**Kick-off: 25G SFP28 passive copper cable**

Data-centre customers need a cheap link between switches and servers in the same rack. We will make a passive direct attach cable: twinax with an SFP28 plug at each end, for ports up to 2 m apart, at 25.78 Gb/s each way. Pair impedance is 100 ±10 ohm. The host supplies 3.3 V and must be able to read what the cable is.

**The port (SFF-8432), mm**
- Cage opening 14.0 x 8.95. Plug body 13.55 x 8.55, and 47.5 from stop face to nose.
- Underside open over the last 10.4, 11.9 wide.
- Contact card 1.0 thick, its lower face 2.25 above the body's underside. Tongue 9.2 wide, edge 3.2 inside the nose.
- The cage's spring tab catches a post under the plug: 2.65 wide, 2.6 long, 0.40 to 0.75 high, its holding face 2.5 from the stop. The two must part fully on release.

**In use**
- A latched plug holds against 90 N on the cable. It goes in with at most 18 N and, once released, comes out with at most 12.5 N.
- The gap to the cage is shielded. Whatever closes it presses with 4 to 9 N on each wall.
- Ports sit 14.25 apart. Outside the port, stay within 14 in height and 50 in length.
- Neighbouring cables leave no finger room within 25 of the panel. One hand releases the plug, without tools and with the rack running. The release resets itself and survives a 50 N tug.
- Indoor air, 0 to 70 °C.

**Business**
100,000 cables a year, at a factory cost of US$8 each. We are a network-cable maker with hand assembly benches and small presses. Our casting and moulding tools open along one line, without side slides, and we have no welding.

## Design

Positions are in mm: x from the stop face towards the nose, z up from the body's underside.

## What the port leaves free

The port fixes the front 47.5 mm. I can choose the inside, the rear block and everything behind it. Three loads matter:

- 90 N on the cable, which must reach the post's holding face.
- 50 N on the release, which must end on a solid stop.
- The plugging forces, which limit how hard the shielding may press.

Both plugs are alike, so each plug part runs at 200,000 a year or more.

## Main choices

| Question | Chosen | Rejected | Why it loses |
|---|---|---|---|
| Parting post and cage tab | Post on a lever, drawn into the plug | Fixed post, with a wedge that pushes the cage's tab away | The gap to the cage is only (8.95 - 8.55)/2 = 0.2. A 0.4 strip would have to be sunk into a 0.8 floor. |
| Keeping the lever down | Cam slot with a level roof | Spring force alone | A load at the post's tip turns the lever with 40 N·mm. With the pegs 5.4 ahead of the pin and 3.7 above it, a 60° ramp makes that 40 / (3.7 + 5.4 / tan 60°) = 5.9 N of pull, and the springs give 3.4 N. |
| Reaching the release | Long tab round the cable | Swinging bail at the panel | The bail's grip lies inside the 25 mm without finger room. |
| Shells | Zinc castings, 0.8 side walls | Aluminium castings with 1.2 walls; milled shells | 1.2 walls leave 0.58 beside the 10 mm card, against 0.98. US$8 a cable leaves no room for milling 400,000 halves. |
| Closing the shells | Nose hook and two rivets | Hook and M1.6 screws | The metal beside the release channel is 2.6 wide, and the screw head about 3. |
| Gap to the cage | Sprung metal fingers | Soft conductive gasket | In a 0.3 space, each 0.1 of cage tolerance changes the squeeze by a third. |

## Holding 90 N, then letting go

The lever turns on a 1 mm cross pin at x -1.5, z -0.2. The middle of the post's face is at z -0.325, so the pull passes only 0.125 below the pin and hardly tries to turn the lever. Even at the post's tip the moment is 90 x 0.45 = 40 N·mm. Over the 5.4 mm to the pegs that is 7.5 N, taken by the level roof of the cam slots. The lever's horns rest on the shell floor, which sets the post's depth.

The arm is 4.6 x 1.1. Bending gives 90 x 0.875 / 0.93 = 85 MPa and tension 18 MPa, about 103 MPa together, or up to 134 MPa with the load at the post's tip. Cast zinc yields at roughly 220 MPa. The pin carries 45 N on each shear plane of 0.53 mm², or 85 MPa.

The tab moves 2.7. The first 0.8 only unlocks the pegs; then the 60° ramps turn the lever 14.2°. The post's lowest corner rises to 4.0 sin 14.2° - 0.45 cos 14.2° - 0.2 = 0.34 above the underside, clear of the cage's tab.

## Getting the pull past the cable

The cable leaves along the plug's axis, exactly where a hand would pull. The tab therefore passes under the cable at the rear block, rises on both sides of the boot and joins in a grip pad 32 to 43 from the panel.

The force enters the plug through two steel blades, 0.4 thick and 2.35 high at the cable clamp. At 50 N each carries 25 / 0.94 = 27 MPa in tension, and the stop catches it 2.35 above its middle, which adds 25 x 2.35 / 0.37 = 159 MPa of bending. Nylon blades of that section would fail, and thicker ones would widen the slits they leave in the shielding. So the blades are spring steel, joined by a web, with the nylon moulded over it. A shoulder on each blade meets the top shell after 2.7, so a hard tug ends on metal.

Each blade carries a return spring on a prong: 0.3 wire, 2.4 outside, 12 working coils, 10.3 free length, about 0.64 N/mm. Fitted at 7.7 it gives 1.7 N; pulled to 5.0 it gives 3.4 N. A single spring would sit 3.85 off centre and skew the slider.

## Closing a narrow plug round a cable

The shells meet at z 4.5, on the cable's axis. The lower shell carries the whole nose: two side walls and a bridge across their top. The upper shell hooks a tongue under that bridge and swings shut. The hook's pocket is cored from below through the connector opening, so the tool needs no slide. Spigots at the rear take the cable's pull between the shells, leaving the rivets to hold them shut.

The cable is held twice:

- The boot is moulded on the jacket, and its flange sits behind the rear wall. The neck's 12.4 mm² would see 90 / 12.4 = 7.3 MPa if it took everything.
- The folded braid, wrapped in foil to 6.5, is squeezed in a 5.95 seat. This also joins the braid to the shells all round; beside it, a slit for each blade stays open.

The rivets are 1.1 aluminium with a 0.6 hollow tail. At a yield of about 193 MPa the tail gives at 129 N and the solid shank at 183 N, so the tail flares first.

## Keeping the pairs still

The pairs arrive upright and turn flat before they reach their pads. Their wires lie side by side as drain, signal, signal, drain, so no drain crosses a signal. A clear former holds both pairs behind the joints, and cured resin fixes the bare wires. The card sits on ledges, keyed by two staggered notches and clamped by four small pips that crush 0.04. It also carries the identification memory, which is not drawn.

## Pieces and processes

| Piece | Material | Process | What it asks of the shape |
|---|---|---|---|
| Two shells | Zinc, nickel plated | Die casting; pin hole drilled | Draft along one line |
| Latch lever | Zinc, nickel plated | Die casting; pivot drilled | No undercuts |
| Slider | 301 spring steel, 0.4 | Progressive die | Both bends across the strip |
| Pull tab | PA6 | Moulded over the slider | Even walls, open up and down |
| Shielding collar | 301 spring steel, 0.07 | Stamped, then wrapped | Slots wider than the strip is thick |
| Rivet | 5052-H32 aluminium | Cold heading | Small head, hollow tail |
| Return spring | 304 wire | Coiling | Clear of solid when pulled |
| Boot | TPU | Moulded on the cable | Slots that draw in one direction |
| Card | FR4, four layers | Etched and routed | Notches a cutter can reach |
| Former | Polycarbonate | Moulding | Slots open below |
| Label | Polyester | Die cut | Round corners |

Bought: twinax, coiled pins, foil tape, resin, chips and twist ties.

## Order of assembly

1. Strip the cable, fold back the braid, mould on the boots and wrap the braid.
2. Solder the cards, transmit crossed to receive. Glue on the formers, cure the resin and program the memories.
3. Put the springs on the slider, hook in the latch, lower both into the bottom shell and press in the pin.
4. Thread the card through the tab's window and seat card, braid and flange.
5. Hook on the top shell, swing it shut and set the rivets.
6. Snap on the collar, stick on the label, test, coil and tie.

## Check against the brief

| Target | Verdict |
|---|---|
| 2 m between ports | Met: about 2.4 m of cable |
| Body, nose, opening and card sizes | Met: drawn to the port's figures |
| Post 0.40 to 0.75 high, parts fully | Met: 0.65, about 0.48 with all play taken up; 0.34 inside when released. Also 2.65 wide, 2.6 long and 2.5 from the stop, as asked |
| 90 N on the cable | To be tested: worked stresses are below yield, but the rivet flares' pull-through is unproven |
| 18 N in, 12.5 N out | To be tested: I estimate 15 and 11 N in the smallest cage |
| Gap shielded, 4 to 9 N a wall | To be tested: I estimate 4.0 to 8.9 N |
| 14.25 port spacing | Met: 13.9 at the widest outside the port |
| 14 high, 50 long outside | Met: about 12.5 high; 43 long, 45.7 when pulled |
| Grip beyond 25, one hand, no tools | Reach met: the pad starts at 32. The one-handed grip is to be tested, as the cable runs close under the pad. Release in a running rack isn't shown: the card's ground pads must part last, and its copper isn't in the model yet |
| Resets itself | To be tested: 3.4 N of spring force at home, less friction |
| 50 N tug | To be tested: I estimate 30 MPa in the nylon, which is its limit, and a local peak of 570 MPa in the steel, which yields at 965 |
| 25.78 Gb/s, 100 ±10 ohm | To be tested: resin and laminate spread could use the whole upper margin, and the card's traces have still to be worked out |
| Readable identity | To be tested when programmed |
| 0 to 70 °C | To be tested; the cable must be ordered with a 75 °C rating |
| Tools without slides, no welding | Met: the cross holes are drilled |
| US$8 | Not costed; served by cast shells, rivets and identical plugs. Part prices and bench times must be added up before release |

Four weak spots stay open. The collar uses its whole force band and works close to its elastic limit; if measured forces stray, its fingers must be reshaped. The blades leave two small slits in the cable-end shielding; their leakage must be measured, and too much calls for contacts against the blades. The nylon has no margin at 50 N, so the tab needs deeper arms or a glass-filled grade. The pad stands only 1.4 to 2 mm above the cable, so a finger must push the cable aside; if that fails in the hand, the pad needs a ridge on top for a fingertip to pull, as neighbouring pads leave no room at its sides.

design.py (build123d, millimetres) builds the pieces and their assembly, and ends with product, the parts list, where each made piece names the folder of its shop programs. Its other words: bodies: what moves as one, the first standing still; joins: how the copies of a body hold; joints: a tree, each at 0 in the pose drawn; flexible: thin and springy; stops: copies that meet at the end of a range; followers: pushed along until they touch; springs: their two ends; cables: drawn only; order: each copy with the way it comes from, and how far; show: about six seconds of the product at work; set: formed after fitting; pushed: stays until it is moved on; in_place: wound, tied or threaded where it sits; yearly: how many are made in a year; spec: the ratings, loads, sizes and flows of such a product; tools: tool points with their payload; tolerances: datums, sizes and fits that matter, by piece.

FILE: design.py
"""25G SFP28 passive direct attach cable: a coiled twinax cable with a latching plug on each end."""
import math

from build123d import *

# In a plug, x runs from the stop face to the nose, and z = 0 is the underside of the body.

# Shells
WIDTH, HEIGHT, LENGTH = 13.55, 8.55, 47.5  # SFF-8432 body
OPENING_X, OPENING_W, OPENING_H = 37.1, 11.9, 5.7  # SFF-8432 opening for the host connector
SEAM = 4.5  # height of the parting and of the cable's axis
BLOCK_L, BLOCK_W, BLOCK_LOW, BLOCK_HIGH = 9.5, 13.9, -1.4, 10.5
TAPER_X, NOSE_W, NOSE_LOW, NOSE_HIGH = 41.5, 13.4, 0.6, 8.15
BRIDGE_X, BRIDGE_GAP = 44.7, 0.2
DRAFT_OUT, DRAFT_IN, DRAFT_BLOCK, EDGE_R, CORNER_R = 0.5, 1, 1.2, 0.4, 0.3
PLAY, FIT, RUN = 0.1, 0.15, 0.2  # each side of a register, at a single seat, each side of what moves
WALL, RIB, ROOF, BLOCK_ROOF = 0.8, 1.1, 7.65, 9.2
HOOK_L, HOOK_W, HOOK_Z = 1.0, 10.9, 7.2  # tongue under the nose bridge
CRUSH, CRUSH_W = 0.04, 0.6  # ribs on the tongue and pips on the card's posts, which give as the shells close
CHANNEL_W, FLANGE_FLOOR = 8.5, -0.15  # slider channel, and the pocket for the boot's flange
CLAMP_X, SADDLE_W, LEAD_W, LEAD_H, GUIDE_W = (-5.6, -3.4), 7.0, 0.18, 0.35, 0.7  # cable clamp, its lead-in, and the ribs that shut the blades' slits
SPIGOT_X, SPIGOT_Y, SPIGOT_W, SPIGOT_H = (-7.6, -5.6), 5.15, 1.4, 1.0  # take the cable's pull off the rivets
RECESS_X, RECESS_W, RECESS_DEPTH = (8.3, 40.4), 11.6, 0.15
LABEL_X, LABEL_L, LABEL_W, LABEL_T, LABEL_R = 25.4, 26.8, 10.8, 0.1, 0.8
RIVET_X, RIVET_Y, RIVET_D, RIVET_HOLE, FLARE_D, FLARE_H = -3.8, 5.6, 1.1, 1.2, 1.6, 0.3
NOTCH_L, NOTCH_H = 2.2, 0.55
HEAD_D, HEAD_H = 1.9, 0.45  # the rivet's head in its notch
TAIL_BORE, TAIL_DEPTH = 0.6, 0.8  # the rivet's hollow tail, which flares before its shank upsets

# Latch and slider
PIN_X, PIN_Z, PIN_HOLE = -1.5, -0.2, 1.0
PIN_D, PIN_BORE, PIN_L = 1.08, 0.7, 12  # ISO 8750 coiled pin, before it is driven in
TOOTH_X, TOOTH_L, TOOTH_W, TOOTH_H = 2.5, 2.6, 2.65, 0.65  # SFF-8432 latch post
ARM_W, ARM_T, ARM_END, HUB_R, PIVOT_D = 4.6, 1.1, TOOTH_X + TOOTH_L, 1.1, 1.2
HORN_X, PEG_X, PEG_Z, PEG_D, PEG_Y = (2.7, ARM_END), 3.9, 3.5, 1.0, 4.6  # the latch's horns, and their pegs in the cam slots
STROKE, LIFT = 2.7, 14.2  # mm of the tab, degrees of the latch
SLIDER_T, WEB_R, WEB_X, BLADE_Y, BLADE_H, BLADE_TOP, BLADE_TIP = 0.4, 1.6, (-13.6, -11.6), 3.65, 3.2, 5.4, 16.2
CAM_W, DWELL, RAMP_ANGLE = 1.2, 0.8, 60  # cam slot: its level part locks the tooth out, its ramp draws it in
SPRING_X, SPRING_Z, SPRING_D, SPRING_WIRE = (7.5, 15.2), 2.15, 2.4, 0.3
PRONG_L, PRONG_H, SPRING_SEAT_W, SPRING_SEAT_TOP = 3.4, 1.5, 0.85, 3.8  # each spring rides on a prong and bears on two posts
KEY_HOLE_D, KEY_HOLE, KEY_STEP = 0.8, (-10.6, 2.0), (-11.9, 2.3)  # a hole and a step, as (x, z), key each blade in the nylon

# Pull tab: side outline as (x, z), widths at its front and rear
TAB_END, TAB_LOW, TAB_W, WINDOW_W, WINDOW_END, WINDOW_R = -43, -1.2, (13.8, 12.5), (10.4, 9.6), -32, 0.8
TAB_TOP = [(-9, 10.0), (-14, 9.7), (-19.5, 9.2), (-25, 9.0), (-31.5, 9.9), (-37, 10.7), (-44, 11.2)]
TAB_UNDER = [(-44, 9.0), (-37, 8.5), (-31.5, 7.7), (-25, 6.5), (-20, 6.2)]
CHEEK, CHEEK_R = [(-15.1, 6.2), (-14.2, TAB_LOW)], 4
PAD_R, PAD_W, RIM, PAD_DEPTH, PAD_T = 2.5, 9.4, 1.3, 0.4, 1.0
CORING_X, CORING_Y, CORING_W, CORING_TOP = (-13, -10.8), 5.3, 1.0, 1.5  # pockets under the cheeks, for even walls
TROUGH_W, TROUGH_Z, RELIEF_Z, RELIEF_END = 6.1, (0.1, 1.5), 4.0, -18.2  # the tab slides clear under the boot

# EMI collar
COLLAR_T, SEAT_DEPTH = 0.07, 0.1
COLLAR_END, BAND_X, SEAT_END, TONGUE_W, TONGUE_END = 7.4, 5.8, 7.8, 2.2, 7.6
FINGER_SLOT, SLOT_END, CREST_X = 0.25, 4.0, 2.5
ARCH_R = 5.1  # a finger is a shallow arch, which springs back from being pressed flat
# Rows of fingers: count, pitch, height over the body, degrees of rise and fall. In an SFF-8432 cage each side presses with 4 to 9 N
TOP_ROW, SIDE_ROW = (7, 1.75, 0.475, 14, 20), (4, 1.9, 0.51, 18, 25)
UNDER_ROW, UNDER_Y = (2, 1.9, 0.475, 14, 20), 4.45  # each side of the latch
CLAW_X, CLAW_H, CLAW_R, CLAW_SLOT = (6.2, COLLAR_END), 0.45, 0.3, 0.8  # a claw on each foot snaps into the floor

# Boot, cable and its stripped ends
CABLE_D, BOOT_END, BOOT_D = 6.0, -34, (8.2, 7.2)
BOOT_SLOTS, BOOT_SLOT_X, BOOT_PITCH, BOOT_SLOT, BOOT_BRIDGE = 6, -14.2, 2.8, 1.1, 2.4
NECK_D, FLANGE_W, FLANGE_H, FLANGE_L = 7.2, 6.6, 9.0, 1.5
NECK_SEAT_D, WRAP_SEAT_D = 6.9, 5.95  # the shells squeeze the boot's neck by 0.3 and the wrapped braid by 0.55
SQUEEZE = 0.5  # the waist that this leaves in foil, braid and jacket
JACKET_X, BRAID_X, BRAID_D, WRAP_D = (-35, -2.9), (-6.6, -2.6), 6.3, 6.5
PAIR_W, PAIR_H, PAIR_Y, TWIST_X, PAIR_END = 3.4, 1.7, 2.2, (11, 19), 28.5
WIRE_D, WIRE_PITCH, WIRE_END, PAD_H = 0.41, 1.4, 31.3, 0.035  # 26 AWG, on the copper of its pad
DRAIN_D, DRAIN_PITCH = 0.25, (3.0, 3.5)  # a drain along each edge of a pair: in the foil, and spread to its ground pads
FORMER_X, FORMER_L, FORMER_W, FORMER_WALL = 25.2, 3.5, 10, 1.0
RESIN_X, RESIN_W, RESIN_H = (27.3, 32.3), 9.2, 2.1

# Paddle card
CARD_Z, CARD_T, CARD_EDGE, CARD_TONGUE_W = 2.25, 1.0, 44.3, 9.2  # SFF-8432 card edge
CARD_REAR, CARD_W, LEDGE_Y, LEDGE_X = 19, 10, 4.3, ((20, 22.5), (32.5, OPENING_X))
CARD_PLAY, CARD_CHAMFER = 0.05, 0.4  # at its keys and side guides; lead-in at the tongue's corners
CARD_GAP = 0.3  # between the card's copper and the shield walls
KEY_R, KEYS = 1.0, ((34.6, 5.3), (33.6, -5.3))  # staggered, so that the card fits one way up

# Coil: (radius, height) of the cable at even steps, one row a turn, clockwise from the near tie
COIL_CENTRE, COIL_START, COIL_STEPS, LEAD_IN = (-54, 105), -120, 14, (-66.5, 11, 3.5)
COIL = [(84, 4.5), (83, 4), (81.5, 3.5), (81, 3.5), (81.5, 3.5), (81, 4), (80, 4.5), (79, 4.5), (79.5, 4.5), (82.5, 6), (86.5, 9), (89, 12.5), (91, 13.5), (88.5, 14.5),
        (84, 16), (82.5, 17), (82.5, 17), (81.5, 16), (80.5, 14.5), (80, 13), (80, 11.5), (82.5, 12), (84.5, 14), (82.5, 15.5), (80.5, 15), (78.5, 13.5), (75, 12), (74, 9),
        (76.5, 6.5), (76.5, 5), (75, 4.5), (75, 5.5), (75.5, 6), (75, 5), (73.5, 4.5), (72.5, 5), (70, 6), (68, 7), (69.5, 7), (74, 6.5), (78.5, 7), (80.5, 10.5),
        (78, 13), (76.5, 14), (75.5, 14), (74.5, 13), (74, 12), (73.5, 11), (74, 10.5), (75.5, 10.5), (76, 10), (77, 9), (80, 8), (84.5, 7.5), (89, 7.5), (90, 8.5),
        (86.5, 10.5), (84, 10.5), (84.5, 10), (87, 10.5), (89, 11), (89, 10.5), (86, 9)]
TIE_D, TIE_STEPS, TIE_TWIST = 1.3, (0, 6), 4
NOSE_DOWN = math.degrees(math.atan(-BLOCK_LOW / TAPER_X))
PLUGS = [Pos(0, 0, -BLOCK_LOW) * Rot(Y=NOSE_DOWN), Pos(38, 177, 3.1) * Rot(Z=-8) * Rot(Y=NOSE_DOWN) * Rot(X=-15)]

BOTH = (1, -1)
STANDING, HANGING = (Align.CENTER, Align.CENTER, Align.MIN), (Align.CENTER, Align.CENTER, Align.MAX)
LEAN = math.tan(math.radians(DRAFT_OUT))
INNER_W = WIDTH - 2 * WALL
CARD_TOP = CARD_Z + CARD_T
PAIR_Z = CARD_TOP + PAIR_H / 2
RIVETS = [(RIVET_X, side * RIVET_Y) for side in BOTH]
SPRING_Y = BLADE_Y + SLIDER_T / 2
SEAT_W, SEAT_H = WIDTH - 2 * SEAT_DEPTH, HEIGHT - 2 * SEAT_DEPTH
FOOT_Y = UNDER_Y - (UNDER_ROW[0] * UNDER_ROW[1] - FINGER_SLOT) / 2
CLAW_Y = FOOT_Y - PLAY - CLAW_R
RIVET_SEAT = BLOCK_LOW + NOTCH_H


def prism(xs, width, z0, z1, draft=0, y=0, r=0, mode=Mode.ADD):
    """A rectangle from xs[0] to xs[1], extruded from z0 up or down to z1, and narrowing by its draft."""
    with BuildSketch(Plane((sum(xs) / 2, y, z0), x_dir=(1, 0, 0), z_dir=(0, 0, z1 - z0))) as plan:
        RectangleRounded(xs[1] - xs[0], width, r) if r else Rectangle(xs[1] - xs[0], width)
    return extrude(plan.sketch, abs(z1 - z0), taper=draft, mode=mode)


def room(xs, width, z):
    """A drafted pocket from the seam to z, round in its corners."""
    pocket = prism(xs, width, SEAM, z, DRAFT_IN, mode=Mode.PRIVATE).solid()
    add(pocket.fillet(CORNER_R, [edge for edge in pocket.edges() if abs(edge.center().Z - SEAM) > PLAY]), mode=Mode.SUBTRACT)


def across(points, width=2 * WIDTH, mode=Mode.ADD):
    """A side outline of (x, z), extruded across the plug."""
    with BuildSketch(Plane.XZ) as side:
        Polygon(*points, align=None)
    return extrude(side.sketch, width / 2, both=True, mode=mode)


def barrel(xs, d, mode=Mode.ADD):
    """A cylinder on the cable's axis."""
    with Locations((sum(xs) / 2, 0, SEAM)):
        return Cylinder(d / 2, xs[1] - xs[0], rotation=(0, 90, 0), mode=mode)


def braid_seat():
    """The clamp's round seat, chamfered at the seam so that its edges do not cut the foil."""
    r = WRAP_SEAT_D / 2
    with BuildSketch(Plane.YZ.offset(CLAMP_X[0] - PLAY)) as seat:
        with Locations((0, SEAM)):
            Circle(r)
            Polygon(*[(side * y, side * z) for side in BOTH for y, z in ((r - LEAD_W, -2 * LEAD_H), (r + LEAD_W, 0), (r - LEAD_W, 2 * LEAD_H))], align=None)
    extrude(seat.sketch, CLAMP_X[1] - CLAMP_X[0] + 2 * PLAY, mode=Mode.SUBTRACT)


def waisted(xs, d, mode=Mode.ADD):
    """A layer of the cable, with the waist that the shells press into it."""
    r, waist = d / 2, (d - SQUEEZE) / 2
    with BuildSketch(Plane.XY.offset(SEAM)) as half:
        Polygon((xs[0], 0), (xs[1], 0), (xs[1], r), (CLAMP_X[1] + 4 * PLAY, r), (CLAMP_X[1] + PLAY, waist),
                (CLAMP_X[0] - PLAY, waist), (CLAMP_X[0] - 4 * PLAY, r), (xs[0], r), align=None)
    return revolve(half.sketch, Axis((0, 0, SEAM), (1, 0, 0)), mode=mode)


def section(x, width, low, high):
    """The plug's outline at x, with draft both ways from the seam."""
    half = [(width / 2 - LEAN * abs(z - SEAM), z) for z in (low, SEAM, high)]
    with BuildSketch(Plane.YZ.offset(x)) as outline:
        Polygon(*half, *[(-y, z) for y, z in half[::-1]], align=None)
        fillet([v for v in outline.vertices() if abs(v.Y - SEAM) > 1], EDGE_R)
    return outline.sketch


def plug_outside():
    """Both shells as one solid: rear block, collar seat, body and tapered nose."""
    with BuildPart() as body:
        for z in (BLOCK_LOW, BLOCK_HIGH):
            prism((-BLOCK_L, 0), BLOCK_W, SEAM, z, DRAFT_BLOCK, r=EDGE_R)
        fillet(body.edges().group_by(Axis.Z)[-1] + body.edges().group_by(Axis.Z)[0], CORNER_R)
        extrude(section(-1, SEAT_W, SEAT_DEPTH, HEIGHT - SEAT_DEPTH), SEAT_END + 1)
        extrude(section(SEAT_END, WIDTH, 0, HEIGHT), TAPER_X - SEAT_END)
        loft([section(TAPER_X, WIDTH, 0, HEIGHT), section(LENGTH, NOSE_W, NOSE_LOW, NOSE_HIGH)], ruled=True)
        across([(LENGTH, SEAM), (LENGTH - 5 * LEAN, SEAM + 5), (LENGTH + 1, SEAM), (LENGTH - 5 * LEAN, SEAM - 5)], mode=Mode.SUBTRACT)
        across([(LENGTH, NOSE_HIGH - CORNER_R), (LENGTH, HEIGHT), (LENGTH - CORNER_R - HEIGHT + NOSE_HIGH, HEIGHT)], mode=Mode.SUBTRACT)
    return body.part


def rivet_holes(z):
    """Two cored holes that narrow from the seam to the face at z."""
    depth = abs(z - SEAM)
    with Locations(Plane((0, 0, SEAM), x_dir=(1, 0, 0), z_dir=(0, 0, z - SEAM))), Locations(RIVETS):
        Cone(RIVET_HOLE / 2 + depth * math.tan(math.radians(DRAFT_IN)), RIVET_HOLE / 2, depth, align=STANDING, mode=Mode.SUBTRACT)


def make_bottom_shell(drilled=True):
    with BuildPart() as shell:
        add(plug_outside())
        across([(-20, SEAM), (BRIDGE_X, SEAM), (BRIDGE_X + 8 * LEAN, SEAM + 8), (-20, SEAM + 8)], mode=Mode.SUBTRACT)
        # Room for the card, and the opening under the nose bridge
        room((0, OPENING_X - RIB), INNER_W, WALL)
        prism((OPENING_X - 2 * RIB, OPENING_X + 1), INNER_W, SEAM, CARD_Z - CARD_GAP, DRAFT_IN, mode=Mode.SUBTRACT)
        prism((OPENING_X, LENGTH + 1), OPENING_W + 0.2, 0, OPENING_H, DRAFT_IN, mode=Mode.SUBTRACT)
        prism((BRIDGE_X - 1, BRIDGE_X + HOOK_L + BRIDGE_GAP), HOOK_W, OPENING_H, HOOK_Z, mode=Mode.SUBTRACT)
        # Ledges under the card, the guides beside its rear end and the keys in its notches
        for side in BOTH:
            for xs in LEDGE_X:
                prism(xs, 2, WALL, CARD_Z, DRAFT_IN, y=side * (LEDGE_Y + 1))
            prism((LEDGE_X[0][0] + PLAY, LEDGE_X[0][1] - PLAY), RIB, CARD_Z, CARD_TOP - PLAY, 5, y=side * (CARD_W / 2 + CARD_PLAY + RIB / 2))
        with BuildSketch(Plane.XY.offset(CARD_Z)):
            with Locations(*KEYS):
                Circle(KEY_R - CARD_PLAY)
        extrude(amount=CARD_T - PLAY, taper=5)
        # Slider channel. The saddles for the boot's neck and the braid fill it but for a slit at each blade
        prism((-BLOCK_L - 1, 1), CHANNEL_W + 0.12, SEAM, WALL, DRAFT_IN, mode=Mode.SUBTRACT)
        prism((-BLOCK_L + RIB, CLAMP_X[0]), SADDLE_W, WALL, FLANGE_FLOOR, DRAFT_IN, mode=Mode.SUBTRACT)
        prism((-BLOCK_L + PLAY, -BLOCK_L + RIB), SADDLE_W, WALL, SEAM - 2, DRAFT_IN)
        barrel((-BLOCK_L, -BLOCK_L + RIB + PLAY), NECK_SEAT_D, Mode.SUBTRACT)
        prism(CLAMP_X, SADDLE_W, WALL, SEAM, DRAFT_IN)
        braid_seat()
        # Spring seats: a post on each side of each blade, with a lead-in for the spring
        for side in BOTH:
            for y, width in ((SADDLE_W / 2, -SPRING_SEAT_W), (2 * SPRING_Y - SADDLE_W / 2, 2)):
                post = prism((SPRING_X[0] - RIB, SPRING_X[0]), abs(width), WALL, SPRING_SEAT_TOP, DRAFT_IN, y=side * (y + width / 2), mode=Mode.PRIVATE).solid()
                add(post.chamfer(EDGE_R, None, post.edges().group_by(Axis.Z)[-1].group_by(Axis.X)[-1]))
        # Sockets for the spigots, slots for the collar's claws, latch window, rivet seats and pin hole
        for side in BOTH:
            prism((SPIGOT_X[0] - PLAY, SPIGOT_X[1] + PLAY), 2 * SPIGOT_W, SEAM, SEAM - SPIGOT_H - FIT, DRAFT_IN, y=side * (SPIGOT_Y - SPIGOT_W / 2 + PLAY), mode=Mode.SUBTRACT)
            prism((CLAW_X[0] - RUN, CLAW_X[1] + RUN), CLAW_SLOT, 0, WALL, DRAFT_IN, y=side * (CLAW_Y + RUN - CLAW_SLOT / 2), mode=Mode.SUBTRACT)
        prism((PIN_X - HUB_R - RUN, ARM_END + RUN + PLAY / 2), ARM_W + 2 * RUN + PLAY, BLOCK_LOW, WALL, DRAFT_IN, mode=Mode.SUBTRACT)
        for x, y in RIVETS:
            prism((x - NOTCH_L / 2, x + NOTCH_L / 2), 2 * NOTCH_L, BLOCK_LOW, RIVET_SEAT, 3, y=y + math.copysign(NOTCH_L / 2, y), mode=Mode.SUBTRACT)
        rivet_holes(RIVET_SEAT)
        if drilled:
            with Locations((PIN_X, 0, PIN_Z)):
                Cylinder(PIN_HOLE / 2, BLOCK_W, rotation=(90, 0, 0), mode=Mode.SUBTRACT)
    return shell.part

def make_top_shell():
    front = BRIDGE_X - BRIDGE_GAP
    with BuildPart() as shell:
        add(plug_outside())
        across([(-20, SEAM), (front, SEAM), (front - 8 * LEAN, SEAM + 8), (-20, SEAM + 8)], mode=Mode.INTERSECT)
        # Rooms for the card, the slider's lugs and the boot's flange
        room((0, OPENING_X - RIB), INNER_W, ROOF)
        room((OPENING_X, front - RIB), INNER_W, ROOF)
        prism((front - 2 * RIB, front + 1), INNER_W, SEAM, HOOK_Z - FIT - WALL, DRAFT_IN, mode=Mode.SUBTRACT)
        room((CLAMP_X[1], 1), CHANNEL_W + RUN, ROOF)
        room((-BLOCK_L + RIB, CLAMP_X[0]), CHANNEL_W, BLOCK_ROOF)
        barrel((-BLOCK_L - 1, -BLOCK_L + RIB + 1), NECK_SEAT_D, Mode.SUBTRACT)
        braid_seat()
        # Tongue and shield wall
        prism((front - 0.5, BRIDGE_X + HOOK_L), HOOK_W - 2 * FIT, HOOK_Z - FIT - WALL, HOOK_Z - FIT)
        prism((OPENING_X - RIB, OPENING_X), 2 * LEDGE_Y + 0.4, SEAM, CARD_TOP + CARD_GAP, DRAFT_IN)
        post_w = INNER_W / 2 - LEDGE_Y - PLAY
        for side in BOTH:
            # Ribs that guide the blade at the rear wall, at the clamp, where they also stop it, and along its head
            for xs in ((-BLOCK_L + PLAY, -BLOCK_L + RIB), CLAMP_X):
                prism(xs, GUIDE_W, SEAM, BLADE_H + FIT, DRAFT_IN, y=side * (SADDLE_W + CHANNEL_W) / 4)
            prism((RIB, BLADE_TIP), RIB, ROOF + PLAY, BLADE_TOP + FIT, DRAFT_IN, y=side * SPRING_Y)
            fillet(shell.edges(Select.NEW).filter_by_position(Axis.Z, ROOF - PLAY, ROOF + PLAY), CORNER_R)
            # Spigot, and the crush rib by which the nose bridge draws the seam shut
            prism(SPIGOT_X, SPIGOT_W, SEAM, SEAM - SPIGOT_H, 3, y=side * SPIGOT_Y)
            prism((BRIDGE_X, BRIDGE_X + HOOK_L), CRUSH_W, HOOK_Z - FIT, HOOK_Z + CRUSH, 45, y=side * HOOK_W / 3)
            # Posts that centre the shell, each with a pip that clamps the card on its ledge
            for xs in (LEDGE_X[0], (OPENING_X - 3, OPENING_X)):
                prism(xs, post_w + 0.5, ROOF + PLAY, SEAM, DRAFT_IN, y=side * (LEDGE_Y + post_w / 2 + 0.15))
                prism((xs[0] + 0.1, xs[1] - 0.1), post_w, SEAM, CARD_TOP + FIT, DRAFT_IN, y=side * (LEDGE_Y + post_w / 2))
                with Locations((xs[1] - WALL, side * (LEDGE_Y + CARD_W / 2) / 2, CARD_TOP + FIT)):
                    Cone(PLAY, CRUSH_W / 2, FIT + CRUSH, align=HANGING)
        prism(RECESS_X, RECESS_W, HEIGHT, HEIGHT - RECESS_DEPTH, r=1, mode=Mode.SUBTRACT)
        rivet_holes(BLOCK_HIGH)
        with Locations(Plane.XY.offset(BLOCK_HIGH)), Locations(RIVETS):
            Cone(RIVET_D / 2, FLARE_D / 2, FLARE_H, align=HANGING, mode=Mode.SUBTRACT)
    return shell.part


def make_rivet():
    """Semi-tubular, as set: a flat head under z = 0, and the hollow tail flared into its countersink by a 90 degree punch."""
    grip = BLOCK_HIGH - RIVET_SEAT
    lip, wall = FLARE_H * (FLARE_D - RIVET_HOLE) / (FLARE_D - RIVET_D), (RIVET_D - TAIL_BORE) / 2
    with BuildPart() as rivet:
        with BuildSketch(Plane.XZ):
            Polygon((0, -HEAD_H), (HEAD_D / 2, -HEAD_H), (HEAD_D / 2, 0), (RIVET_D / 2, 0), (RIVET_D / 2, grip - TAIL_DEPTH), (RIVET_HOLE / 2, grip - lip),
                    (FLARE_D / 2, grip), (RIVET_D / 2, grip), (TAIL_BORE / 2, grip - wall), (TAIL_BORE / 2, grip - TAIL_DEPTH), (0, grip - TAIL_DEPTH), align=None)
        revolve(axis=Axis.Z)
    return rivet.part


def make_latch(drilled=True):
    # A lever on the cross pin, with the tooth below and two horns above, whose pegs run in the slider's cam slots
    arm, horn = ARM_W / 2, BLADE_Y - RUN
    half = [(arm, 0), (arm, WALL), (horn - PLAY, WALL), (horn, PEG_Z), (arm, PEG_Z), (arm - 0.2, ARM_T + 0.7), (arm - 1, ARM_T)]
    with BuildPart() as latch:
        with BuildSketch(Plane.YZ.offset(HORN_X[0])):
            Polygon(*half, *[(-y, z) for y, z in half[::-1]], align=None)
        extrude(amount=HORN_X[1] - HORN_X[0])
        with Locations([(PEG_X, side * (PEG_Y + arm + RUN) / 2, PEG_Z) for side in BOTH]):
            Cylinder(PEG_D / 2, PEG_Y - arm - RUN, rotation=(90, 0, 0))
        prism((PIN_X, ARM_END), ARM_W, 0, ARM_T)
        prism((PIN_X, PIN_X + HUB_R), ARM_W, PIN_Z, 0)
        with Locations((PIN_X, 0, PIN_Z)):
            Cylinder(HUB_R, ARM_W, rotation=(90, 0, 0))
        with BuildSketch(Plane.XY):
            with Locations((TOOTH_X + TOOTH_L / 2, 0)):
                Trapezoid(TOOTH_W, TOOTH_L, 70, rotation=-90)
        extrude(amount=-TOOTH_H)
        across([(TOOTH_X + TOOTH_L, 0), (TOOTH_X + TOOTH_L, -TOOTH_H), (TOOTH_X + 1, -TOOTH_H)], mode=Mode.SUBTRACT)
        if drilled:
            with Locations((PIN_X, 0, PIN_Z)):
                Cylinder(PIVOT_D / 2, ARM_W, rotation=(90, 0, 0), mode=Mode.SUBTRACT)
    return latch.part


def blade_outline():
    """One blade of the slider as (x, z), from the web's front round to its rear: spring window with its prong, cam slot, stop."""
    root, low, stop = TAB_LOW + WEB_R + SLIDER_T, WALL + PLAY / 2, CLAMP_X[1] + STROKE
    rear, front, lintel = SPRING_X[0] - CORNER_R, SPRING_X[1], SPRING_Z + SPRING_D / 2 + RUN
    over, under = (SPRING_Z + side * PRONG_H / 2 for side in BOTH)
    window = [(rear, low), (rear, lintel), (front, lintel), (front, over), (front - PRONG_L, over), (front - PRONG_L, under), (front, under), (front, low)]
    roof, slope = PEG_Z + PEG_D / 2 + PLAY / 2, math.tan(math.radians(RAMP_ANGLE))
    floor, end = roof - CAM_W, PEG_X - PEG_D / 2 - CORNER_R
    ramp, hook = (PEG_X + DWELL + side * CAM_W / 2 * math.tan(math.radians(RAMP_ANGLE / 2)) for side in BOTH)
    slot = [(ramp + (BLADE_TOP - floor) / slope, BLADE_TOP), (ramp, floor), (end, floor), (end, roof), (hook, roof), (hook + (BLADE_TOP - roof) / slope, BLADE_TOP)]
    return [(WEB_X[1], root), (WEB_X[1], low), *window, (BLADE_TIP, low), (BLADE_TIP, BLADE_TOP), *slot,
            (stop, BLADE_TOP), (stop, BLADE_H), (KEY_STEP[0], BLADE_H), KEY_STEP, (WEB_X[0], KEY_STEP[1]), (WEB_X[0], root)]


def make_slider():
    # A web in the pull tab, and two blades that work the latch and carry the springs
    outer, root = BLADE_Y + SLIDER_T, TAB_LOW + WEB_R + SLIDER_T
    with BuildPart() as slider:
        with BuildSketch(Plane.YZ.offset(WEB_X[0])):
            with Locations((0, TAB_LOW + outer)):
                RectangleRounded(2 * outer, 2 * outer, WEB_R + SLIDER_T)
                RectangleRounded(2 * BLADE_Y, 2 * BLADE_Y, WEB_R, mode=Mode.SUBTRACT)
        extrude(amount=WEB_X[1] - WEB_X[0])
        split(bisect_by=Plane.XY.offset(root), keep=Keep.BOTTOM)
        with BuildSketch(Plane.XZ.offset(BLADE_Y), Plane.XZ.offset(-outer)) as blade:
            Polygon(*blade_outline(), align=None)
            fillet([v for v in blade.vertices() if all(abs(v.X - x) > PLAY for x in WEB_X)], SLIDER_T / 2)
            with Locations(KEY_HOLE):
                Circle(KEY_HOLE_D / 2, mode=Mode.SUBTRACT)
        extrude(amount=SLIDER_T, dir=(0, -1, 0))
    return slider.part


def tab_plan(widths, x0, x1, z, r):
    """A tapered plan of the tab, round at its rear corners."""
    with BuildSketch(Plane.XY.offset(z)) as plan:
        Polygon((x0, -widths[0] / 2), (x0, widths[0] / 2), (x1, widths[1] / 2), (x1, -widths[1] / 2), align=None)
        fillet(plan.vertices().group_by(Axis.X)[0], r)
    return plan.sketch


def make_pull_tab(pocket=True):
    with BuildPart() as tab:
        with BuildSketch(Plane.XZ):
            with BuildLine():
                Spline(*TAB_TOP)
                Line(TAB_TOP[-1], TAB_UNDER[0])
                Spline(*TAB_UNDER)
                FilletPolyline(TAB_UNDER[-1], *CHEEK, radius=CHEEK_R)
                Polyline(CHEEK[-1], (TAB_TOP[0][0], TAB_LOW), TAB_TOP[0])
            make_face()
        extrude(amount=WIDTH, both=True)
        extrude(tab_plan(TAB_W, -BLOCK_L, TAB_END, TAB_LOW, PAD_R), 13, taper=DRAFT_OUT, mode=Mode.INTERSECT)
        top = tab.faces().sort_by(Axis.Z)[-1]
        fillet(top.edges().sort_by(Axis.X)[:-1], EDGE_R)
        # Window between the arms, and the trough under the boot
        extrude(tab_plan(WINDOW_W, 1 - BLOCK_L, WINDOW_END, 11, WINDOW_R), BLADE_H - 11, taper=DRAFT_OUT, mode=Mode.SUBTRACT)
        fillet([e for e in tab.edges() if abs(e.center().Z - BLADE_H) < 0.01 and e.center().Y ** 2 > BLADE_Y ** 2], EDGE_R)
        with BuildSketch(Plane.YZ.offset(CHEEK[0][0])):
            with Locations((0, TROUGH_Z[0])):
                RectangleRounded(TROUGH_W, SEAM, WALL, align=STANDING[1:])
            with Locations((0, TROUGH_Z[1])):
                Rectangle(2 * BLADE_Y, SEAM, align=STANDING[1:])
        extrude(amount=BLOCK_L, mode=Mode.SUBTRACT)
        for side in BOTH:
            core = prism(CORING_X, CORING_W, TAB_LOW, CORING_TOP, DRAFT_IN, y=side * CORING_Y, mode=Mode.PRIVATE).solid()
            add(core.fillet(CORNER_R, [edge for edge in core.edges() if edge.center().Z > TAB_LOW + PLAY]), mode=Mode.SUBTRACT)
        # The nylon ends square beside the web, which lies on the mould
        prism(WEB_X, 2 * (BLADE_Y - SLIDER_T) - PLAY, TAB_LOW, TAB_LOW + SLIDER_T, mode=Mode.SUBTRACT)
        # Recesses for thumb and finger inside the rim of the pad
        with BuildPart(mode=Mode.SUBTRACT):
            extrude(tab_plan((PAD_W, PAD_W), WINDOW_END + 1, TAB_END + RIM, SEAM, PAD_R - RIM), HEIGHT)
            with BuildSketch(Plane.XZ):
                with BuildLine():
                    above, below = [Spline(*[(x, z - depth) for x, z in TAB_TOP]) for depth in (PAD_DEPTH, PAD_DEPTH + PAD_T)]
                    Line(above @ 0, below @ 0)
                    Line(above @ 1, below @ 1)
                make_face()
            extrude(amount=WIDTH, both=True, mode=Mode.SUBTRACT)
        # The rim's inner edge is rounded
        rim = tab.faces().filter_by(lambda face: face.normal_at().Z > 0.9 and face.bounding_box().size.X > -WINDOW_END - BLOCK_L)
        fillet([e for e in rim.edges() if e.center().X > TAB_END + 1 and abs(e.center().Y) < WINDOW_W[0] / 2], EDGE_R / 2)
        if pocket:
            add(make_slider(), mode=Mode.SUBTRACT)
    return tab.part


def finger_line(height, rise, fall):
    """The middle of a collar finger as (x, height over the seat), before its corners are rounded: band, root, apex, and the tip that slides on the seat."""
    mid, arch = COLLAR_T / 2, height + SEAT_DEPTH - COLLAR_T
    up, down = math.tan(math.radians(rise)), math.tan(math.radians(fall))
    root = CREST_X + arch / up + (ARCH_R + mid) * math.tan(math.radians(rise / 2))
    tip = CREST_X - arch / down - (ARCH_R + mid) * math.tan(math.radians(fall / 2))
    apex = (root * up + tip * down) / (up + down)
    return [(BAND_X, mid), (root, mid), (apex, mid + (root - apex) * up), (tip, mid)]


def finger_row(count, pitch, *arch):
    """A row of fingers on z = 0, centred on y = 0."""
    with BuildPart() as row:
        with BuildSketch(Plane.XZ):
            with BuildLine():
                FilletPolyline(*finger_line(*arch), radius=ARCH_R + COLLAR_T / 2)
            trace(line_width=COLLAR_T)
        extrude(amount=(count * pitch - FINGER_SLOT) / 2, both=True)
        with BuildSketch(), GridLocations(0, pitch, 1, count - 1):
            SlotOverall(2 * SLOT_END, FINGER_SLOT)
        extrude(amount=1, both=True, mode=Mode.SUBTRACT)
    return row.part


def make_emi_collar():
    with BuildPart() as collar:
        with BuildSketch(Plane.YZ.offset(BAND_X)):
            with Locations((0, HEIGHT / 2)):
                RectangleRounded(SEAT_W + 2 * COLLAR_T, SEAT_H + 2 * COLLAR_T, EDGE_R + COLLAR_T)
                RectangleRounded(SEAT_W, SEAT_H, EDGE_R, mode=Mode.SUBTRACT)
            Rectangle(2 * FOOT_Y, 1, mode=Mode.SUBTRACT)
        extrude(amount=COLLAR_END - BAND_X)
        prism((COLLAR_END, TONGUE_END), TONGUE_W, HEIGHT - SEAT_DEPTH, HEIGHT - SEAT_DEPTH + COLLAR_T)
        add(Pos(0, 0, HEIGHT - SEAT_DEPTH) * finger_row(*TOP_ROW))
        for side in BOTH:
            add(Pos(0, side * SEAT_W / 2, HEIGHT / 2) * Rot(X=-side * 90) * finger_row(*SIDE_ROW))
            add(Pos(0, side * UNDER_Y, SEAT_DEPTH) * Rot(X=180) * finger_row(*UNDER_ROW))
            y, z = side * (CLAW_Y - COLLAR_T / 2), SEAT_DEPTH - COLLAR_T / 2
            with BuildSketch(Plane.YZ.offset(CLAW_X[0])):
                with BuildLine():
                    FilletPolyline((side * FOOT_Y, z), (y, z), (y, SEAT_DEPTH + CLAW_H), radius=CLAW_R + COLLAR_T / 2)
                trace(line_width=COLLAR_T)
            extrude(amount=CLAW_X[1] - CLAW_X[0], dir=(1, 0, 0))
    return collar.part


def make_boot():
    flange_x = -BLOCK_L + RIB + PLAY
    with BuildPart() as boot:
        with BuildSketch(Plane.XY.offset(SEAM)):
            Polygon((BOOT_END, 0), (flange_x + FLANGE_L, 0), (flange_x + FLANGE_L, NECK_D / 2), (-BLOCK_L, NECK_D / 2), (-BLOCK_L, BOOT_D[0] / 2),
                    (BOOT_END, BOOT_D[1] / 2), align=None)
        revolve(axis=Axis((0, 0, SEAM), (1, 0, 0)))
        with BuildSketch(Plane.YZ.offset(flange_x)):
            with Locations((0, SEAM)):
                RectangleRounded(FLANGE_W, FLANGE_H, 1.2)
        extrude(amount=FLANGE_L)
        # The underside keeps the neck's size where the tab slides past it
        with BuildSketch(Plane.YZ.offset(-BLOCK_L)):
            Rectangle(WIDTH, 2 * RELIEF_Z)
            with Locations((0, SEAM)):
                Circle(NECK_D / 2, mode=Mode.SUBTRACT)
        extrude(amount=RELIEF_END + BLOCK_L, mode=Mode.SUBTRACT)
        barrel((BOOT_END, 0), CABLE_D, Mode.SUBTRACT)
        # Slots at the sides and at top and bottom in turn
        for k in range(BOOT_SLOTS):
            with Locations(Pos(BOOT_SLOT_X - k * BOOT_PITCH, 0, SEAM) * Rot(X=90 * k)), GridLocations(0, CABLE_D + BOOT_BRIDGE, 1, 2):
                Box(BOOT_SLOT, CABLE_D, 2 * CABLE_D, mode=Mode.SUBTRACT)
    return boot.part


def pair_slots():
    """Two slots that fit the pairs, flared at their mouths."""
    with BuildSketch(Plane.YZ) as slots:
        with GridLocations(2 * PAIR_Y, 0, 2, 1):
            Trapezoid(PAIR_W + 0.2, PAIR_H, math.degrees(math.atan2(PAIR_H, 0.1)))
            with Locations((0, PAIR_H / 2)):
                SlotOverall(PAIR_W, PAIR_H)
    return slots.sketch


def make_pair_former():
    # Glued to the card, it holds both pairs just behind their joints
    with BuildPart() as former:
        prism((-FORMER_L / 2, FORMER_L / 2), FORMER_W, 0, PAIR_H + FORMER_WALL, DRAFT_IN, r=EDGE_R)
        extrude(pair_slots(), FORMER_L, both=True, mode=Mode.SUBTRACT)
    return former.part


def make_paddle_card():
    # The bare board
    shoulder = OPENING_X + 0.4
    half = [(CARD_REAR, CARD_W / 2), (OPENING_X, CARD_W / 2), (shoulder, CARD_TONGUE_W / 2), (CARD_EDGE, CARD_TONGUE_W / 2)]
    with BuildPart() as card:
        with BuildSketch() as outline:
            Polygon(*[(x, -y) for x, y in half], *half[::-1], align=None)
            chamfer(outline.vertices().group_by(Axis.X)[-1], CARD_CHAMFER)
            with Locations(*KEYS):
                Circle(KEY_R, mode=Mode.SUBTRACT)
        extrude(amount=CARD_T)
    return card.part


def make_label():
    with BuildPart() as label:
        prism((-LABEL_L / 2, LABEL_L / 2), LABEL_W, 0, LABEL_T, r=LABEL_R)
    return label.part


def tube(outer, inner, length):
    with BuildPart() as part:
        with BuildSketch():
            Circle(outer / 2)
            Circle(inner / 2, mode=Mode.SUBTRACT)
        extrude(amount=length)
    return part.part


def make_latch_spring():
    return tube(SPRING_D, SPRING_D - 2 * SPRING_WIRE, SPRING_X[1] - SPRING_X[0])


def make_shield_wrap():
    with BuildPart() as wrap:
        waisted(BRAID_X, WRAP_D)
        waisted(BRAID_X, BRAID_D, Mode.SUBTRACT)
    return wrap.part


def make_latch_pin():
    with BuildPart() as pin:
        add(tube(PIN_D, PIN_BORE, PIN_L))
        chamfer(pin.edges().filter_by(GeomType.CIRCLE).sort_by(SortBy.RADIUS)[-2:], PLAY)
    return pin.part


def make_cable_jacket():
    """The straight end of the cable, inside the boot."""
    with BuildPart() as jacket:
        waisted(JACKET_X, CABLE_D)
    return jacket.part


def pair_section(x, side, share, z=None):
    """A pair at x, when it has turned by that share from upright to flat; its underside keeps level with the card."""
    bulge, turn = (PAIR_W - PAIR_H) / 2, math.radians(90 * share)
    y = PAIR_H / 2 + 0.02 + bulge * math.sin(turn) + (PAIR_Y - PAIR_W / 2 - 0.02) * share ** 3
    with BuildSketch(Plane.YZ.offset(x), mode=Mode.PRIVATE) as pair:
        with Locations((side * y, z or PAIR_Z + bulge * math.cos(turn))):
            SlotOverall(PAIR_W, PAIR_H, rotation=side * 90 * (share - 1))
    return pair.sketch


def make_cable_end():
    # The stripped end: braid folded back, two foil-wrapped pairs that turn flat, and their wires side by side: drain, signal, signal, drain
    with BuildPart() as end:
        waisted(BRAID_X, BRAID_D)
        waisted(JACKET_X, CABLE_D, Mode.SUBTRACT)
        for side in BOTH:
            stages = [pair_section(TWIST_X[0] + k / 4 * (TWIST_X[1] - TWIST_X[0]), side, k / 4) for k in range(5)]
            loft([pair_section(BRAID_X[1], side, 0, SEAM), stages[0]], ruled=True)
            loft(stages)
            extrude(stages[-1], PAIR_END - TWIST_X[1], dir=(1, 0, 0))
            for d, pitches in ((WIRE_D, (WIRE_PITCH, WIRE_PITCH)), (DRAIN_D, DRAIN_PITCH)):
                for edge in BOTH:
                    (y0, y1), z1 = (side * PAIR_Y + edge * pitch / 2 for pitch in pitches), CARD_TOP + PAD_H + d / 2
                    with BuildLine():
                        bend = Spline((PAIR_END, y0, PAIR_Z), (PAIR_END + 1.8, y1, z1), tangents=((1, 0, 0), (1, 0, 0)))
                        Line(bend @ 1, (WIRE_END, y1, z1))
                    with BuildSketch(Plane((PAIR_END, y0, PAIR_Z), z_dir=(1, 0, 0))):
                        Circle(d / 2)
                    sweep()
    return end.part

def make_joint_resin():
    # A bead over the solder joints and the ends of the pairs, which fixes the bare wires to the card
    with BuildPart() as resin:
        prism(RESIN_X, RESIN_W, CARD_TOP, CARD_TOP + RESIN_H, r=WALL)
        fillet(resin.edges().group_by(Axis.Z)[-1], EDGE_R)
        add(make_cable_end(), mode=Mode.SUBTRACT)
    return resin.part


def spot(plug, x, y, z):
    """A point of a plug, in the product."""
    return tuple((plug * Pos(x, y, z)).position)


def way(plug, x, y, z, times=1):
    """A direction of a plug, in the product."""
    return tuple(times * (a - b) for a, b in zip(spot(plug, x, y, z), spot(plug, 0, 0, 0)))


def coil_place(step):
    """The frame of the coil at one of its steps: x outward, z up."""
    return Pos(*COIL_CENTRE) * Rot(Z=COIL_START - step * 360 / COIL_STEPS)


def cable_run():
    """The cable from plug to plug, as points with their directions."""
    first, last = PLUGS
    points = [spot(first, JACKET_X[0], 0, SEAM), LEAD_IN, *[spot(coil_place(k), r, 0, z) for k, (r, z) in enumerate(COIL)], spot(last, JACKET_X[0], 0, SEAM)]
    leaves, enters = way(first, -1, 0, 0), way(last, 1, 0, 0)
    coil = Spline(*points, tangents=(leaves, enters), tangent_scalars=(1, 1))
    return [["cable", spot(first, JACKET_X[1], 0, SEAM), leaves], *[["cable", p, tuple(coil.tangent_at(Vector(p)))] for p in points],
            ["cable", spot(last, JACKET_X[1], 0, SEAM), enters]]


def twist_tie(step):
    """A wire round the strands at one step of the coil, its ends twisted together on the outside."""
    strands = COIL[step::COIL_STEPS]
    r, z = (sum(v) / len(strands) for v in zip(*strands))
    reach = (CABLE_D + TIE_D) / 2
    with BuildSketch(Plane.XZ) as bundle:
        Polygon(*sorted(strands, key=lambda s: math.atan2(s[1] - z, s[0] - r)), align=None)
        offset(amount=reach)
    loop = bundle.sketch.wire()
    knot = Plane((max(strands)[0] + reach, 0, max(strands)[1]), x_dir=(0, 1, 0), z_dir=(1, 0, -1))
    with BuildPart() as tie:
        with BuildSketch(Plane(loop @ 0, z_dir=loop % 0)):
            Circle(TIE_D / 2)
        sweep(path=loop)
        for k in range(2 * TIE_TWIST + 1):
            with BuildSketch(knot.offset(k / 2)):
                Ellipse(0.7 * TIE_D, 0.4 * TIE_D, rotation=45 * k)
        loft()
    return tie.part


def make_near_twist_tie():
    return twist_tie(TIE_STEPS[0])


def make_far_twist_tie():
    return twist_tie(TIE_STEPS[1])


if __name__ == "__main__":
    bottom, top, rivet, collar, label = make_bottom_shell(), make_top_shell(), make_rivet(), make_emi_collar(), make_label()
    latch, pin, spring, slider, tab = make_latch(), make_latch_pin(), make_latch_spring(), make_slider(), make_pull_tab()
    jacket, cable_end, wrap = make_cable_jacket(), make_cable_end(), make_shield_wrap()
    boot, former, card, resin = make_boot(), make_pair_former(), make_paddle_card(), make_joint_resin()
    assembly = Compound(children=[
        *[plug * jacket for plug in PLUGS],  # Cable jacket
        *[plug * cable_end for plug in PLUGS],  # Cable end
        *[plug * boot for plug in PLUGS],  # Boot
        *[plug * wrap for plug in PLUGS],  # Shield wrap
        *[plug * Pos(FORMER_X, 0, CARD_TOP) * former for plug in PLUGS],  # Pair former
        *[plug * Pos(0, 0, CARD_Z) * card for plug in PLUGS],  # Paddle card
        *[plug * resin for plug in PLUGS],  # Joint resin
        *[plug * bottom for plug in PLUGS],  # Bottom shell
        *[plug * slider for plug in PLUGS],  # Slider
        *[plug * tab for plug in PLUGS],  # Pull tab
        *[plug * latch for plug in PLUGS],  # Latch
        *[plug * Pos(PIN_X, PIN_L / 2, PIN_Z) * Rot(X=90) * pin for plug in PLUGS],  # Latch pin
        *[plug * Pos(SPRING_X[0], side * SPRING_Y, SPRING_Z) * Rot(Y=90) * spring for plug in PLUGS for side in BOTH],  # Latch spring
        *[plug * top for plug in PLUGS],  # Top shell
        *[plug * Pos(x, y, RIVET_SEAT) * rivet for plug in PLUGS for x, y in RIVETS],  # Rivet
        *[plug * collar for plug in PLUGS],  # EMI collar
        *[plug * Pos(LABEL_X, 0, HEIGHT - RECESS_DEPTH) * label for plug in PLUGS],  # Label
        coil_place(TIE_STEPS[0]) * make_near_twist_tie(),  # Near twist tie-1
        coil_place(TIE_STEPS[1]) * make_far_twist_tie(),  # Far twist tie-1
    ])


def joins(n):
    pair = (2 * n - 1, 2 * n)
    return [[f"Boot-{n}", f"Cable jacket-{n}", "overmould"], [f"Boot-{n}", f"Top shell-{n}", "clamp"],
            [f"Shield wrap-{n}", f"Cable end-{n}", "glue"], [f"Shield wrap-{n}", f"Top shell-{n}", "clamp"],
            [f"Cable end-{n}", f"Paddle card-{n}", "solder"],
            *[[f"{holder}-{n}", f"{held}-{n}", "glue"] for holder in ("Pair former", "Joint resin") for held in ("Cable end", "Paddle card")],
            [f"Pull tab-{n}", f"Slider-{n}", "overmould"], [f"Latch pin-{n}", f"Bottom shell-{n}", "press"],
            *[[f"Rivet-{k}", f"Top shell-{n}", "stake"] for k in pair], [f"EMI collar-{n}", f"Bottom shell-{n}", "snap"], [f"Label-{n}", f"Top shell-{n}", "glue"]]


def steps(n, plug):
    """The base is threaded over the card by its tab and swung up; the top shell hooks under the nose bridge and is swung down."""
    pair = (2 * n - 1, 2 * n)
    up, down, back, side = way(plug, 0, 0, 1), way(plug, 0, 0, -1), way(plug, -1, 0, 0), way(plug, 0, 1, 0)
    return [{"put": [f"Cable jacket-{n}", f"Cable end-{n}"], "from": up, "travel": 20},
            {"put": [f"Boot-{n}"], "from": back, "travel": 30},
            {"put": [f"Shield wrap-{n}"], "in_place": "wound"},
            {"put": [f"Paddle card-{n}"], "from": down, "travel": 10},
            {"put": [f"Pair former-{n}"], "from": up, "travel": 10},
            {"put": [f"Joint resin-{n}"], "in_place": "poured"},
            {"group": f"release {n}", "steps": [{"put": [f"Slider-{n}"]}, {"put": [f"Pull tab-{n}"], "from": back, "travel": 10},
                                                {"put": [f"Latch spring-{k}" for k in pair], "in_place": "threaded"},
                                                {"put": [f"Latch-{n}"], "path": [way(plug, DWELL, 0, 0), way(plug, 1, 0, math.tan(math.radians(RAMP_ANGLE)), 5)]}]},
            {"group": f"base {n}", "steps": [{"put": [f"Bottom shell-{n}"]}, {"put": [f"@release {n}"], "from": up, "travel": 15},
                                             {"put": [f"Latch pin-{n}"], "from": side, "travel": 15}]},
            {"put": [f"@base {n}"], "turn": {"at": spot(plug, WINDOW_END, 0, SEAM + 1), "axis": side, "angle": 15}, "path": [way(plug, 0, 0, 1.2), way(plug, 95, 0, 0)]},
            {"put": [f"Top shell-{n}"], "turn": {"at": spot(plug, BRIDGE_X, 0, HOOK_Z), "axis": side, "angle": 7}, "path": [way(plug, -1.4, 0, 0.15), way(plug, 0, 0, 15)]},
            {"put": [f"Rivet-{k}" for k in pair], "from": down, "travel": 15},
            {"put": [f"EMI collar-{n}"], "from": way(plug, 1, 0, 0), "travel": 50},
            {"put": [f"Label-{n}"], "from": up, "travel": 5}]


ENDS = list(enumerate(PLUGS, 1))
TWINAX = "end of the twinax cable, 2 pairs 26 AWG with two side drains each, foil and braid, 6 mm PVC jacket"
TIE = {"bought": "twist tie, coated iron wire 1.3 mm", "material": "PVC", "finish": "black plastic", "grams": 0.2, "flexible": True}  # soft iron in its PVC coat
product = {
    "name": "25G SFP28 passive direct attach cable",
    "yearly": 100000,
    "pieces": {
        "Bottom shell": {"folder": "bottom_shell", "material": "zinc", "finish": "nickel"},
        "Top shell": {"folder": "top_shell", "material": "zinc", "finish": "nickel"},
        "Rivet": {"folder": "rivet", "material": "aluminium 5052-H32", "finish": "aluminium", "set": True},
        "EMI collar": {"folder": "emi_collar", "material": "stainless spring steel 301", "finish": "nickel", "flexible": True},  # extra-hard strip, which comes plated
        "Latch": {"folder": "latch", "material": "zinc", "finish": "nickel"},
        "Latch pin": {"bought": "coiled spring pin ISO 8750 1 x 12", "material": "stainless spring steel 301", "finish": "stainless steel", "grams": 0.04},
        "Latch spring": {"folder": "latch_spring", "material": "stainless steel 304", "finish": "stainless steel"},
        "Slider": {"folder": "slider", "material": "stainless spring steel 301", "finish": "stainless steel"},
        "Pull tab": {"folder": "pull_tab", "material": "PA6", "finish": "black plastic"},
        "Boot": {"folder": "boot", "material": "TPU", "finish": "black rubber"},
        "Paddle card": {"folder": "paddle_card", "material": "FR4", "finish": "green plastic"},
        "Pair former": {"folder": "pair_former", "material": "PC", "finish": "clear"},
        "Label": {"folder": "label", "material": "PET", "finish": "white plastic"},
        "Joint resin": {"bought": "UV-curing acrylate potting resin, 0.1 ml", "material": "acrylic", "finish": "clear", "grams": 0.1},
        "Shield wrap": {"bought": "copper foil tape 4 mm", "material": "copper", "finish": "copper", "grams": 0.07, "flexible": True},
        # Jacket and stripped end are layers of one unbroken cable, each named for its main material
        "Cable jacket": {"bought": TWINAX, "material": "PVC", "finish": "black plastic", "grams": 1.5},
        "Cable end": {"bought": TWINAX, "material": "copper", "finish": "#7fb4d8 plastic", "grams": 0.6},
        "Near twist tie": TIE,
        "Far twist tie": TIE,
    },
    "bodies": {"cable": [], **{f"tab {n}": [f"Pull tab-{n}", f"Slider-{n}"] for n, _ in ENDS}, **{f"latch {n}": [f"Latch-{n}"] for n, _ in ENDS}},
    "joins": [join for n, _ in ENDS for join in joins(n)],
    "joints": [
        *[{"name": f"pull {n}", "type": "slide", "on": "cable", "moves": f"tab {n}", "at": spot(plug, CLAMP_X[0], 0, BLADE_H), "axis": way(plug, -1, 0, 0), "range": [0, STROKE]} for n, plug in ENDS],
        *[{"name": f"lift {n}", "type": "hinge", "on": "cable", "moves": f"latch {n}", "at": spot(plug, PIN_X, 0, PIN_Z), "axis": way(plug, 0, -1, 0), "range": [0, LIFT]} for n, plug in ENDS]],
    "stops": [
        *[{"joint": f"pull {n}", "at": 0, "between": [f"Pull tab-{n}", f"Bottom shell-{n}"]} for n, _ in ENDS],
        *[{"joint": f"pull {n}", "at": STROKE, "between": [f"Slider-{n}", f"Top shell-{n}"]} for n, _ in ENDS],
        *[{"joint": f"lift {n}", "at": 0, "between": [f"Latch-{n}", f"Bottom shell-{n}"]} for n, _ in ENDS]],
    "followers": [{"joint": f"lift {n}", "between": [f"Latch-{n}", f"Slider-{n}"], "pushed": True} for n, _ in ENDS],
    "springs": [{"copy": f"Latch spring-{k}", "from": ["cable", spot(plug, SPRING_X[0], side * SPRING_Y, SPRING_Z)], "to": [f"tab {n}", spot(plug, SPRING_X[1], side * SPRING_Y, SPRING_Z)]}
                for n, plug in ENDS for k, side in enumerate(BOTH, 2 * n - 1)],
    "cables": [{"d": CABLE_D, "finish": "black plastic", "through": cable_run()}],
    "order": [*[step for n, plug in ENDS for step in steps(n, plug)], {"put": ["Near twist tie-1", "Far twist tie-1"], "in_place": "tied"}],
    "show": [{"move": {f"pull {n}": to}, "seconds": 1.5} for n, _ in ENDS for to in (STROKE, 0)],
    "tolerances": {"Bottom shell": {"features": [{"at": [PIN_X, CHANNEL_W / 2, PIN_Z], "d": PIN_HOLE, "size": "H10"}]}},  # after plating, as ISO 8750 asks
    "spec": {
        "mates": [[f"Bottom shell-{n}", "SFP module"] for n, _ in ENDS],
        "swap": {"pull": way(PLUGS[0], -1, 0, 0), "grip": "Pull tab-1", "release": "pull 1", "tools": False},
        "work": [{"drive": "pull 1", "by": "finger", "out": "lift 1", "travel": LIFT}],
        "loads": [{"on": "Latch-1", "newtons": 90, "way": way(PLUGS[0], 1, 0, 0), "at": spot(PLUGS[0], TOOTH_X, 0, -TOOTH_H / 2)},  # SFF-8432 retention
                  {"on": "Cable jacket-1", "newtons": 90, "way": way(PLUGS[0], -1, 0, 0), "at": spot(PLUGS[0], JACKET_X[0], 0, SEAM)},
                  {"joint": "pull 1", "newtons": 50}],  # finger and thumb at full force; SFF-8432 extraction takes 12.5
        "volts": 3.3, "watts": 0.1, "celsius": [0, 70]},  # watts: the most that a plug may draw
}
